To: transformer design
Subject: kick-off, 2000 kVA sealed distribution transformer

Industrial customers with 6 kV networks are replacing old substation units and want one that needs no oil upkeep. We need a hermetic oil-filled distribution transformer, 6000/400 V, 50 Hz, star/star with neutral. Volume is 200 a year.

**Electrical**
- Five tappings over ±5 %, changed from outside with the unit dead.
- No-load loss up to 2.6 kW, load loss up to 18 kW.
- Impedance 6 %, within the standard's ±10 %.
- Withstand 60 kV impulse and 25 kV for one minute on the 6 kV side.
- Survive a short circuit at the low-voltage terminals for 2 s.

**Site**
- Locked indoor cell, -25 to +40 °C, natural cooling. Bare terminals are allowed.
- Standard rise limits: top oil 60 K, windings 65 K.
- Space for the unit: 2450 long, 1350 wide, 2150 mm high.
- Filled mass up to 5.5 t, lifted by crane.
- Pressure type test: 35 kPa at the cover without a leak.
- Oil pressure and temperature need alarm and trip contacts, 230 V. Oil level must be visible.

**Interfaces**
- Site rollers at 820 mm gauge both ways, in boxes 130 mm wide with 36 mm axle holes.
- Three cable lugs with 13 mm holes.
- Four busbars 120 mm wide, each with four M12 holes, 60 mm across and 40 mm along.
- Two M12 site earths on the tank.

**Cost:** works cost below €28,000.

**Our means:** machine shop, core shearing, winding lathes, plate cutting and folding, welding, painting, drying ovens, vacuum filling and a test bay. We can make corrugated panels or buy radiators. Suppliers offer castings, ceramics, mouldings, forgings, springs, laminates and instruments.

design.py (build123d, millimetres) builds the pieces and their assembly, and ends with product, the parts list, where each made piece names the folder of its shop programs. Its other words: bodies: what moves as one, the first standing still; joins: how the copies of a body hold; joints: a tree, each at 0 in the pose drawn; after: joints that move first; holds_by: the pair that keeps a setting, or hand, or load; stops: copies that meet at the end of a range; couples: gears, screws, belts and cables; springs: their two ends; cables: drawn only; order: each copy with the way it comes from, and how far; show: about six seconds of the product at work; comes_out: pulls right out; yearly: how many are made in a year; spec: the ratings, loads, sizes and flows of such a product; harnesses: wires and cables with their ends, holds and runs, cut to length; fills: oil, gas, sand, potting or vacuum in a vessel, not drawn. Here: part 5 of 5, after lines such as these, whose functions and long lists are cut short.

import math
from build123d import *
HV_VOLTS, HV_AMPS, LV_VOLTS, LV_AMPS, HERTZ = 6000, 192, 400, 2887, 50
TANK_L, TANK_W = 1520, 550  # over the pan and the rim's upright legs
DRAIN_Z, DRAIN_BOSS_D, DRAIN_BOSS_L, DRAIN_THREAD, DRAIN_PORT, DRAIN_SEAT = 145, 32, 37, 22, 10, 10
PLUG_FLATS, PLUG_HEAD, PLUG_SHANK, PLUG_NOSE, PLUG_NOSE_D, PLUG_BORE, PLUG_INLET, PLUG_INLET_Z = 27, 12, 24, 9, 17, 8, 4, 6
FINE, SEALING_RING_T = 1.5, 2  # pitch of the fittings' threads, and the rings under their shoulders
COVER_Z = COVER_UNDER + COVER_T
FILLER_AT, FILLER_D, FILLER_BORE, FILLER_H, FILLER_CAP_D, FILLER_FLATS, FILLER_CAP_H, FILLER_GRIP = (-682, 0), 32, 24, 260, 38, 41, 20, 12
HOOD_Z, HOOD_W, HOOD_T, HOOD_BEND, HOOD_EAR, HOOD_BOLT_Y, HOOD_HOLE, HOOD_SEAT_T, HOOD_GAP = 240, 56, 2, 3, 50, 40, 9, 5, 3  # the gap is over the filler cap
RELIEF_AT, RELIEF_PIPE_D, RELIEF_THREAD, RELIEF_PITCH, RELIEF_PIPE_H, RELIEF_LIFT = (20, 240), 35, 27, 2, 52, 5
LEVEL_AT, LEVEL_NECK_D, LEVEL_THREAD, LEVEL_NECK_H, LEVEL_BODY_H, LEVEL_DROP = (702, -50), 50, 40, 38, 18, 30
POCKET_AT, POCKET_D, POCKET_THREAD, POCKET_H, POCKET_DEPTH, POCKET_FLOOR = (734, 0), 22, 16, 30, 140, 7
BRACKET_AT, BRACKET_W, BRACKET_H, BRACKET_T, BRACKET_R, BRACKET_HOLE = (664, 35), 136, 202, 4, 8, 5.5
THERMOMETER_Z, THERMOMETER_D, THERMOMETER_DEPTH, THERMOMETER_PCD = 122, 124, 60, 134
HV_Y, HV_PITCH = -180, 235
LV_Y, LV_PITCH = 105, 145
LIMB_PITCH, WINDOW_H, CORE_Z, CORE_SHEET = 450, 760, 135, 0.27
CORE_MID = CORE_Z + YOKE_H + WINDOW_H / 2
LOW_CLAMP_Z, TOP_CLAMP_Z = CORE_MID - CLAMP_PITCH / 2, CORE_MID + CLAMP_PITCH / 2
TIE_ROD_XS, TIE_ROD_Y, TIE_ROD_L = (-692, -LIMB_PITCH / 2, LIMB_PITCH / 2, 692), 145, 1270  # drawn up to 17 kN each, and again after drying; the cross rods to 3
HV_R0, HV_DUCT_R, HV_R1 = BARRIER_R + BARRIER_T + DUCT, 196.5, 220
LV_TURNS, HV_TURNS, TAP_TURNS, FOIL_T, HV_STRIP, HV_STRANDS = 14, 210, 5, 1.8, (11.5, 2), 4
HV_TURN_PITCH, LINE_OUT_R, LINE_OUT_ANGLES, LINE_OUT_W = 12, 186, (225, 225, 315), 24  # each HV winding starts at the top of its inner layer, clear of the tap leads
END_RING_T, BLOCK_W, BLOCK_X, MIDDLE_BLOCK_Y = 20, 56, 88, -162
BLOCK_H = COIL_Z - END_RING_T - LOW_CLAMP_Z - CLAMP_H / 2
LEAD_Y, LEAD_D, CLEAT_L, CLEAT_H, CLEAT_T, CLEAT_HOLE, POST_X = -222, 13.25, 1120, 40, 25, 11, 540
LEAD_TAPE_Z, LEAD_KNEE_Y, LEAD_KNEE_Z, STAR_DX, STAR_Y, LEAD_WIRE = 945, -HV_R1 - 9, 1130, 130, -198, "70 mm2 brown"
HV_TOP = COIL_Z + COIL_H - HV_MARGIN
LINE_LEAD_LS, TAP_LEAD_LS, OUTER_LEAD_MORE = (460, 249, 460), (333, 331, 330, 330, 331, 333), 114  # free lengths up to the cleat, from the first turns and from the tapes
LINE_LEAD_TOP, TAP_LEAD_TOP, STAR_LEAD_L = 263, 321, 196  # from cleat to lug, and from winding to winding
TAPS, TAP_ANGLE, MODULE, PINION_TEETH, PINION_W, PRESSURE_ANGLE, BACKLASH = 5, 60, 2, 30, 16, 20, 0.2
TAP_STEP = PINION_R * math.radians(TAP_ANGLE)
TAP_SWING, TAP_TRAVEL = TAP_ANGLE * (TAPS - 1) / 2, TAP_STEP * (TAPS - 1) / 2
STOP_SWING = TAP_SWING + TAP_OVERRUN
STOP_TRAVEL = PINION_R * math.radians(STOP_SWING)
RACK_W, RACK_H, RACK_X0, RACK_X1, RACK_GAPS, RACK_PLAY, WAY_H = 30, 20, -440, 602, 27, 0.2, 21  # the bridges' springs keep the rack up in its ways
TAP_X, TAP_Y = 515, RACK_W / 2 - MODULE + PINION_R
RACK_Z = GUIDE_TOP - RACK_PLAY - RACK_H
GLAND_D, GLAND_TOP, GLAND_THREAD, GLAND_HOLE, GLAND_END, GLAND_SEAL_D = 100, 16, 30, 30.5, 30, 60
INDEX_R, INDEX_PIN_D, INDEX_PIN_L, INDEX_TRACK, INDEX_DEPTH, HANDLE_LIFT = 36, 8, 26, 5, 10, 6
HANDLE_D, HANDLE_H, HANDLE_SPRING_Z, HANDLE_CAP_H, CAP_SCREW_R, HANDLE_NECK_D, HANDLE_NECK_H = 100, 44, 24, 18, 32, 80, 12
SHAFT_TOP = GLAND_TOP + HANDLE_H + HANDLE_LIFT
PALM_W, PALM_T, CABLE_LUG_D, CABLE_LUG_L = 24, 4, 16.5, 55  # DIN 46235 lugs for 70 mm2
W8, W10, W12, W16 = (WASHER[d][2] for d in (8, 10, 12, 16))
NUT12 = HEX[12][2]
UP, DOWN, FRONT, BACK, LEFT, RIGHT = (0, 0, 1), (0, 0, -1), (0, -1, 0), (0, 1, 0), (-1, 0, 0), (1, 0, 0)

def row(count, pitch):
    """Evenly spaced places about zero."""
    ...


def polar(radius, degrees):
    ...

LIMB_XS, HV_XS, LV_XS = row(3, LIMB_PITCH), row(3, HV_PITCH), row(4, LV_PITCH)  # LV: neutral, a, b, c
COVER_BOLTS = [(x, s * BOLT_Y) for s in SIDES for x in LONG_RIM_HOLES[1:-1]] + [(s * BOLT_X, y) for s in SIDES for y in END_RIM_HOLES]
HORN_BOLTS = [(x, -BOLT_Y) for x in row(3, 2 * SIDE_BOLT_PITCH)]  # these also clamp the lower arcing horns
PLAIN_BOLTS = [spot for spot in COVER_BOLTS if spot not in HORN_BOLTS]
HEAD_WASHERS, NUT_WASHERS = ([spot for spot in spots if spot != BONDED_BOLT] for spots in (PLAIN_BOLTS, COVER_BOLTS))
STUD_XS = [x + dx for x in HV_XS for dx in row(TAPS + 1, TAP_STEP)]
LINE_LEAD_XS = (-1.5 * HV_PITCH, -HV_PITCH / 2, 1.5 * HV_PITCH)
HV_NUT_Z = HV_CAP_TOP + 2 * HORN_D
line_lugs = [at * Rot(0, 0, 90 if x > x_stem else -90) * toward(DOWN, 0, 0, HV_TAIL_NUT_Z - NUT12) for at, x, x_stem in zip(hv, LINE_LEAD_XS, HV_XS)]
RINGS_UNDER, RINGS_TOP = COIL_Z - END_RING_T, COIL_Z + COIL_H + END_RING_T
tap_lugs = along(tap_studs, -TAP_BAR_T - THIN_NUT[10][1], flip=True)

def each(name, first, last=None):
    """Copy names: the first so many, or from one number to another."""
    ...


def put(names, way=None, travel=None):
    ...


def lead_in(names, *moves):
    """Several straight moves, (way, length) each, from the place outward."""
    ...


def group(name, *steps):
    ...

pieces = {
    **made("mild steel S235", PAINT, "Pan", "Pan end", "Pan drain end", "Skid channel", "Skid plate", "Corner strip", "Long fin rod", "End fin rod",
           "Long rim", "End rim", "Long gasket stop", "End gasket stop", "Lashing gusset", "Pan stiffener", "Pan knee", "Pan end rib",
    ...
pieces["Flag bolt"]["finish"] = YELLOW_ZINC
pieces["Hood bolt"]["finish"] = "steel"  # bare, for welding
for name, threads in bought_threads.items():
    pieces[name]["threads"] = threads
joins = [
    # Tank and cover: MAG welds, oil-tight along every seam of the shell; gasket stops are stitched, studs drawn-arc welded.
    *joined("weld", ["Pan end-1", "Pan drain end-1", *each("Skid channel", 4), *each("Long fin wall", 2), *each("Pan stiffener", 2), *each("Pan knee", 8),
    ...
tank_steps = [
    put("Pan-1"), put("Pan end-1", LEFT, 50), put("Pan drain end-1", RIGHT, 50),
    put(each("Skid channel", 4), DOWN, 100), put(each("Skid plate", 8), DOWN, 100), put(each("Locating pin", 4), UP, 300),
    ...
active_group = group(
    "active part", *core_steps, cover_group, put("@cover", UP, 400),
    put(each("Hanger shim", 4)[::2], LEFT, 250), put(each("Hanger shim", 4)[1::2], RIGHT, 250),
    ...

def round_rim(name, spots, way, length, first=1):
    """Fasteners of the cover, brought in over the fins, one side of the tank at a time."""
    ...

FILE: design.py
closing_steps = [
    put("Bonding strap-1", BACK, 400), *round_rim("Cover washer", HEAD_WASHERS, UP, 20), *round_rim("Cover bolt", PLAIN_BOLTS, UP, 60),
    put(each("Lower horn", 3), FRONT, 400), *round_rim("Horn bolt washer", HORN_BOLTS, UP, 100), *round_rim("Horn bolt", HORN_BOLTS, UP, 140),
    *round_rim("Cover washer", NUT_WASHERS, DOWN, 30, len(HEAD_WASHERS) + 1), *round_rim("Cover nut", COVER_BOLTS, DOWN, 28),
    put(["Relief sealing ring-1", "Level sealing ring-1", "Nipple sealing ring-1"], UP, 300),
    put(["Relief valve-1", "Relief cap-1", "Relief switch-1"], UP, 300), put(["Level body-1", "Level dome-1", "Level float-1"], UP, 450),
    put(["Gauge nipple-1", "Pressure gauge-1"], UP, 300), put(["Bulb gland-1", "Thermometer bulb-1"], UP, 500),
    put("Thermometer-1", UP, 300), put(each("Thermometer screw", 3), FRONT, 20),
    group("filler cap", put("Filler cap-1"), put("Filler seal-1", DOWN, 30)), put("@filler cap", UP, 80),
    put(each("LV flag", 4), UP, 200), lead_in(each("Flag bolt", 8), (RIGHT, 55), (BACK, 500)), lead_in(each("Flag washer", 8), (LEFT, 30), (BACK, 500)),
    lead_in(each("Flag nut", 8), (LEFT, 30), (BACK, 500)),
    put(each("HV terminal washer", 3), UP, 100), put(each("HV terminal washer", 4, 6), UP, 100), put(each("HV terminal nut", 4, 6), UP, 100),
    put("Filler hood-1", UP, 80), put(each("Hood nut", 2), UP, 80),  # once the unit is tested
]


def on_winding(phase, dx, z, off=0):
    """A place on an HV winding's outer layer, on its side toward the cleats, or so far off it."""
    return [LIMB_XS[phase] + dx, -math.sqrt((HV_R1 + off) ** 2 - dx ** 2), z]


def winding_end(phase, at, way):
    """Where a lead is brazed to a turn."""
    return {"on": f"HV winding-{phase + 1}", "by": "solder", "at": at, "out": way}


def hv_lead(name, end, holds, below, x, above, lug, place):
    """A lead from a winding, up through the cleats at x, and over into its lug; "solder" stands for the lug's crimp"""
    mouth, before = ((place * Pos(0, CABLE_LUG_L + y, CABLE_LUG_D / 2)).position for y in (0, 25))
    return {
        "name": name, "after": "HV tail nut-6",
        "ends": {"coil": end, "lug": {"on": lug, "by": "solder", "at": list(mouth), "out": list((before - mouth).normalized())}},
        "holds": {**holds, "cleat": {"by": "Lead cleat-1", "at": [x, LEAD_Y, TOP_CLAMP_Z], "along": UP}},
        "runs": [{"via": ["coil", *below, "cleat", *above, list(before), "lug"], "dressed": True}],
        "wires": [[name, "coil.1", "lug.1", LEAD_WIRE, HV_AMPS]],
    }


def line_lead(phase):
    """Brazed to the first turn at the winding machine; it goes up through the gap in the edge strips and a slot of the end ring, and out under the clamp."""
    x, (dx, y) = LINE_LEAD_XS[phase], polar(LINE_OUT_R, LINE_OUT_ANGLES[phase])
    start, level = LIMB_XS[phase] + dx, RINGS_TOP + BLOCK_H / 2
    below = [LINE_LEAD_LS[phase], [start, y, level], [start, LEAD_Y, level], *[[x, LEAD_Y, level]] * (abs(x - start) > BLOCK_W), [x, LEAD_Y, TOP_CLAMP_Z - CLEAT_H]]
    end = winding_end(phase, [start, y, HV_TOP], UP) | {"after": f"HV winding-{phase + 1}"}
    return hv_lead(f"Line {phase + 1}", end, {}, below, x, [LINE_LEAD_TOP, [x, LEAD_Y, TOP_CLAMP_Z + 150]], f"Line lug-{phase + 1}", line_lugs[phase])


def tap_lead(phase, stud):
    """The studs go by turns to the upper and the lower side of the break, each pair five turns further from it."""
    k = phase * (TAPS + 1) + stud
    x, dx = STUD_XS[k], STUD_XS[k] - HV_XS[phase]
    z = CORE_MID + (-1) ** stud * (0.5 + stud // 2 * TAP_TURNS) * HV_TURN_PITCH
    tape = {"by": "tape", "on": f"HV winding-{phase + 1}", "at": on_winding(phase, dx, LEAD_TAPE_Z, LEAD_D / 2), "along": UP}
    below = [LEAD_TAPE_Z - z + 3, on_winding(phase, dx, z + 30, LEAD_D), "tape", TAP_LEAD_LS[stud] + (OUTER_LEAD_MORE if LIMB_XS[phase] else 0),
             [LIMB_XS[phase] + dx, LEAD_KNEE_Y, LEAD_TAPE_Z + 55], [x, LEAD_KNEE_Y, LEAD_KNEE_Z]]
    above = [TAP_LEAD_TOP, [x, LEAD_Y, TOP_CLAMP_Z + 130], [x, -TIE_ROD_Y, TOP_CLAMP_Z + 180]]
    return hv_lead(f"Tap {k + 1}", winding_end(phase, on_winding(phase, dx, z), (0, -0.6, 0.8)), {"tape": tape}, below, x, above, f"Tap lug-{k + 1}", tap_lugs[k])


def phase_leads(phase):
    return [line_lead(phase), *[tap_lead(phase, stud) for stud in range(TAPS + 1)]]


def star_lead(phase):
    """Joins the last turns of two neighbouring HV windings, behind the tap leads."""
    z = HV_TOP - HV_TURN_PITCH / 2
    return {
        "name": f"Star {phase + 1}", "after": "Lead cleat-1",
        "ends": {"left": winding_end(phase, on_winding(phase, STAR_DX, z), (0.9, -0.4, 0)),
                 "right": winding_end(phase + 1, on_winding(phase + 1, -STAR_DX, z), (-0.9, -0.4, 0))},
        "runs": [{"via": ["left", STAR_LEAD_L, *[[LIMB_XS[phase] + LIMB_PITCH / 2 + dx, STAR_Y, z] for dx in row(2, 90)], "right"], "dressed": True}],
        "wires": [["Star", "left.1", "right.1", LEAD_WIRE, HV_AMPS]],
    }


TAP_AXIS = [TAP_X, TAP_Y, COVER_Z]
CAPILLARY = [  # from the bulb, in a loop before the bracket and round its edge, to the thermometer
    (*POCKET_AT, POCKET_H + 54, UP), (685, -5, 112, LEFT), (630, -5, 70, DOWN), (645, 0, 26, DOWN), (610, 12, 8, LEFT), (591, 38, 8, BACK),
    (630, 60, 8, RIGHT), (BRACKET_AT[0], BRACKET_AT[1] + BRACKET_T + 20, THERMOMETER_Z - THERMOMETER_D / 2 - 10, UP)]

product = {
    "name": "Sealed oil-filled distribution transformer 2000 kVA 6/0.4 kV",
    "yearly": 200,
    "pieces": pieces,
    "bodies": {
        "tank": ["Pan-1"],
        "tap shaft": ["Tap shaft-1", *each("Shaft O-ring", 2), "Tap pinion-1", "Pinion pin-1", "Handle cross pin-1",
                      "Handle spring-1", "Handle washer-1", "Handle screw-1"],
        "tap handle": ["Tap handle-1", "Index pin-1", "Handle cap-1", *each("Handle cap screw", 2)],
        "tap rack": ["Tap rack-1", *each("Rack stop pin", 2), *each("Tap bridge", 3), *each("Bridge spring", 6)],
        "drain plug": ["Drain plug-1"],
        "filler cap": ["Filler cap-1", "Filler seal-1"],
        "relief cap": ["Relief cap-1"],
        "level float": ["Level float-1"],
    },
    "joins": joins,
    "joints": [
        {"name": "tap turn", "type": "hinge", "on": "tank", "moves": "tap shaft", "at": TAP_AXIS, "axis": UP, "range": [-STOP_SWING, STOP_SWING],
         "after": {"tap lift": HANDLE_LIFT}, "holds_by": ["Index pin-1", "Tap gland-1"]},
        {"name": "tap lift", "type": "slide", "on": "tap shaft", "moves": "tap handle", "at": TAP_AXIS, "axis": UP, "range": [0, HANDLE_LIFT]},
        {"name": "tap slide", "type": "slide", "on": "tank", "moves": "tap rack", "at": [0, 0, RACK_Z + RACK_H / 2], "axis": RIGHT, "range": [-STOP_TRAVEL, STOP_TRAVEL]},
        {"name": "drain", "type": "screw", "on": "tank", "moves": "drain plug", "at": [TANK_L / 2 + DRAIN_BOSS_L, 0, DRAIN_Z], "axis": RIGHT, "pitch": FINE,
         "range": [0, 360 * (PLUG_SHANK - PLUG_NOSE) / FINE], "comes_out": True},
        {"name": "filler", "type": "screw", "on": "tank", "moves": "filler cap", "at": [*FILLER_AT, COVER_Z + FILLER_H], "axis": UP, "pitch": FINE,
         "range": [0, 360 * HOOD_GAP / FINE]},  # under its hood
        {"name": "relief", "type": "slide", "on": "tank", "moves": "relief cap", "at": [*RELIEF_AT, COVER_Z + RELIEF_PIPE_H], "axis": UP, "range": [0, RELIEF_LIFT],
         "holds_by": "load"},  # its own spring keeps it shut until the pressure lifts it
        {"name": "oil level", "type": "slide", "on": "tank", "moves": "level float", "at": [*LEVEL_AT, COVER_Z + LEVEL_NECK_H], "axis": UP, "range": [-LEVEL_DROP, 0],
         "holds_by": "load"},
    ],
    "couples": [{"follows": "tap slide", "drive": "tap turn", "ratio": TAP_STEP / TAP_ANGLE, "between": ["Tap rack-1", "Tap pinion-1"]}],
    "stops": [
        {"joint": "tap lift", "at": 0, "between": ["Tap handle-1", "Tap gland-1"]},
        {"joint": "tap lift", "at": HANDLE_LIFT, "between": ["Tap handle-1", "Handle washer-1"]},
        {"joint": "tap slide", "at": STOP_TRAVEL, "between": ["Rack stop pin-1", "Tap guide-2"]},
        {"joint": "tap slide", "at": -STOP_TRAVEL, "between": ["Rack stop pin-2", "Tap guide-2"]},
        {"joint": "drain", "at": 0, "between": ["Drain plug-1", "Drain boss-1"]},
        {"joint": "filler", "at": 360 * HOOD_GAP / FINE, "between": ["Filler cap-1", "Filler hood-1"]},
        {"joint": "relief", "at": 0, "between": ["Relief cap-1", "Relief valve-1"]},
        {"joint": "relief", "at": RELIEF_LIFT, "between": ["Relief cap-1", "Relief valve-1"]},
        {"joint": "oil level", "at": 0, "between": ["Level float-1", "Level dome-1"]},
        {"joint": "oil level", "at": -LEVEL_DROP, "between": ["Level float-1", "Level body-1"]},
    ],
    "springs": [{"copy": "Handle spring-1", "from": ["tap handle", [TAP_X, TAP_Y, COVER_Z + GLAND_TOP + HANDLE_SPRING_Z]],
                 "to": ["tap shaft", [TAP_X, TAP_Y, COVER_Z + SHAFT_TOP]]}],
    # Supply: 6 kV, 192 A from the site's cables at the three HV stems; load: 400 V, 2887 A at the four flags.
    # Each HV phase: stem, line lead, winding, tap lead, stud, bridge, stud, tap lead, winding, star lead. The LV side is all bars.
    # The contacts of gauge, thermometer and relief valve (230 V, 1 A) are wired on site from their own connectors.
    "harnesses": [*[lead for phase in range(3) for lead in phase_leads(phase)], star_lead(0), star_lead(1)],
    "cables": [{"d": 3, "finish": "stainless steel", "through": [["tank", [x, y, COVER_Z + z], way] for x, y, z, way in CAPILLARY]}],
    # Filled in a vacuum chamber, topped up to the filler's mouth, and shut at air pressure with the oil at 40 C. The tank gives 1.9 litres a kPa:
    # the cover sees +21 kPa at full load on a 40 C day, and -22 kPa when dead at -25 C.
    "fills": [{"in": "Pan-1", "of": "mineral oil", "litres": 945}],
    "order": [*tank_steps, put("Cover gasket-1", UP, 50), active_group, put("@active part", UP, 1600), *closing_steps],
    "show": [
        {"move": {"tap lift": HANDLE_LIFT}, "seconds": 0.5},
        {"move": {"tap turn": TAP_SWING}, "seconds": 1},
        {"move": {"tap turn": -TAP_SWING}, "seconds": 1.5},
        {"move": {"tap lift": 0}, "seconds": 0.5},
        {"move": {"filler": 360 * HOOD_GAP / FINE, "relief": RELIEF_LIFT}, "seconds": 1},
        {"move": {"drain": 1080, "oil level": -LEVEL_DROP}, "seconds": 1.5},
    ],
    "spec": {
        "size": [2185, 1210, 1940],
        "grams": 4304000,
        "volts": HV_VOLTS, "amps": HV_AMPS, "hz": HERTZ, "ka": 3.4, "bil_kv": 60, "watts_lost": 17400, "cooling": "ONAN",
        "work": [{"drive": "tap turn", "by": "hand", "out": "tap slide", "travel": round(2 * TAP_TRAVEL, 1), "newtons": 150}],
        "loads": [{"on": "Lifting lug-3", "newtons": 12100, "way": UP}, {"in": "Pan-1", "bar": 0.35}],
        "flows": [{"of": "mineral oil", "bar": 0.35, "in": [TANK_L / 2, 0, DRAIN_Z], "out": [TANK_L / 2 + DRAIN_BOSS_L + 10, 0, DRAIN_Z],
                   "open": {"drain": 1080}, "shut": {"drain": 0}}],
        "mates": [
            ["LV flag-4", "bar end 120"],
            ["LV porcelain-4", "bushing 1/3150", [LV_XS[3], LV_Y, COVER_Z], DOWN],
            ["Cover insert-1", "tank hole 1/3150", [LV_XS[3], LV_Y, COVER_Z], UP],
            ["HV porcelain-3", "bushing 24/250", [HV_XS[2], HV_Y, COVER_Z], DOWN],
            ["Cover-1", "tank hole 24/250", [HV_XS[2], HV_Y, COVER_Z], UP],  # one seat for 12 to 36 kV
            ["HV terminal washer-3", "stud M12", [HV_XS[2], HV_Y, COVER_Z + HV_NUT_Z + NUT12 + W12], UP],
        ],
    },
}
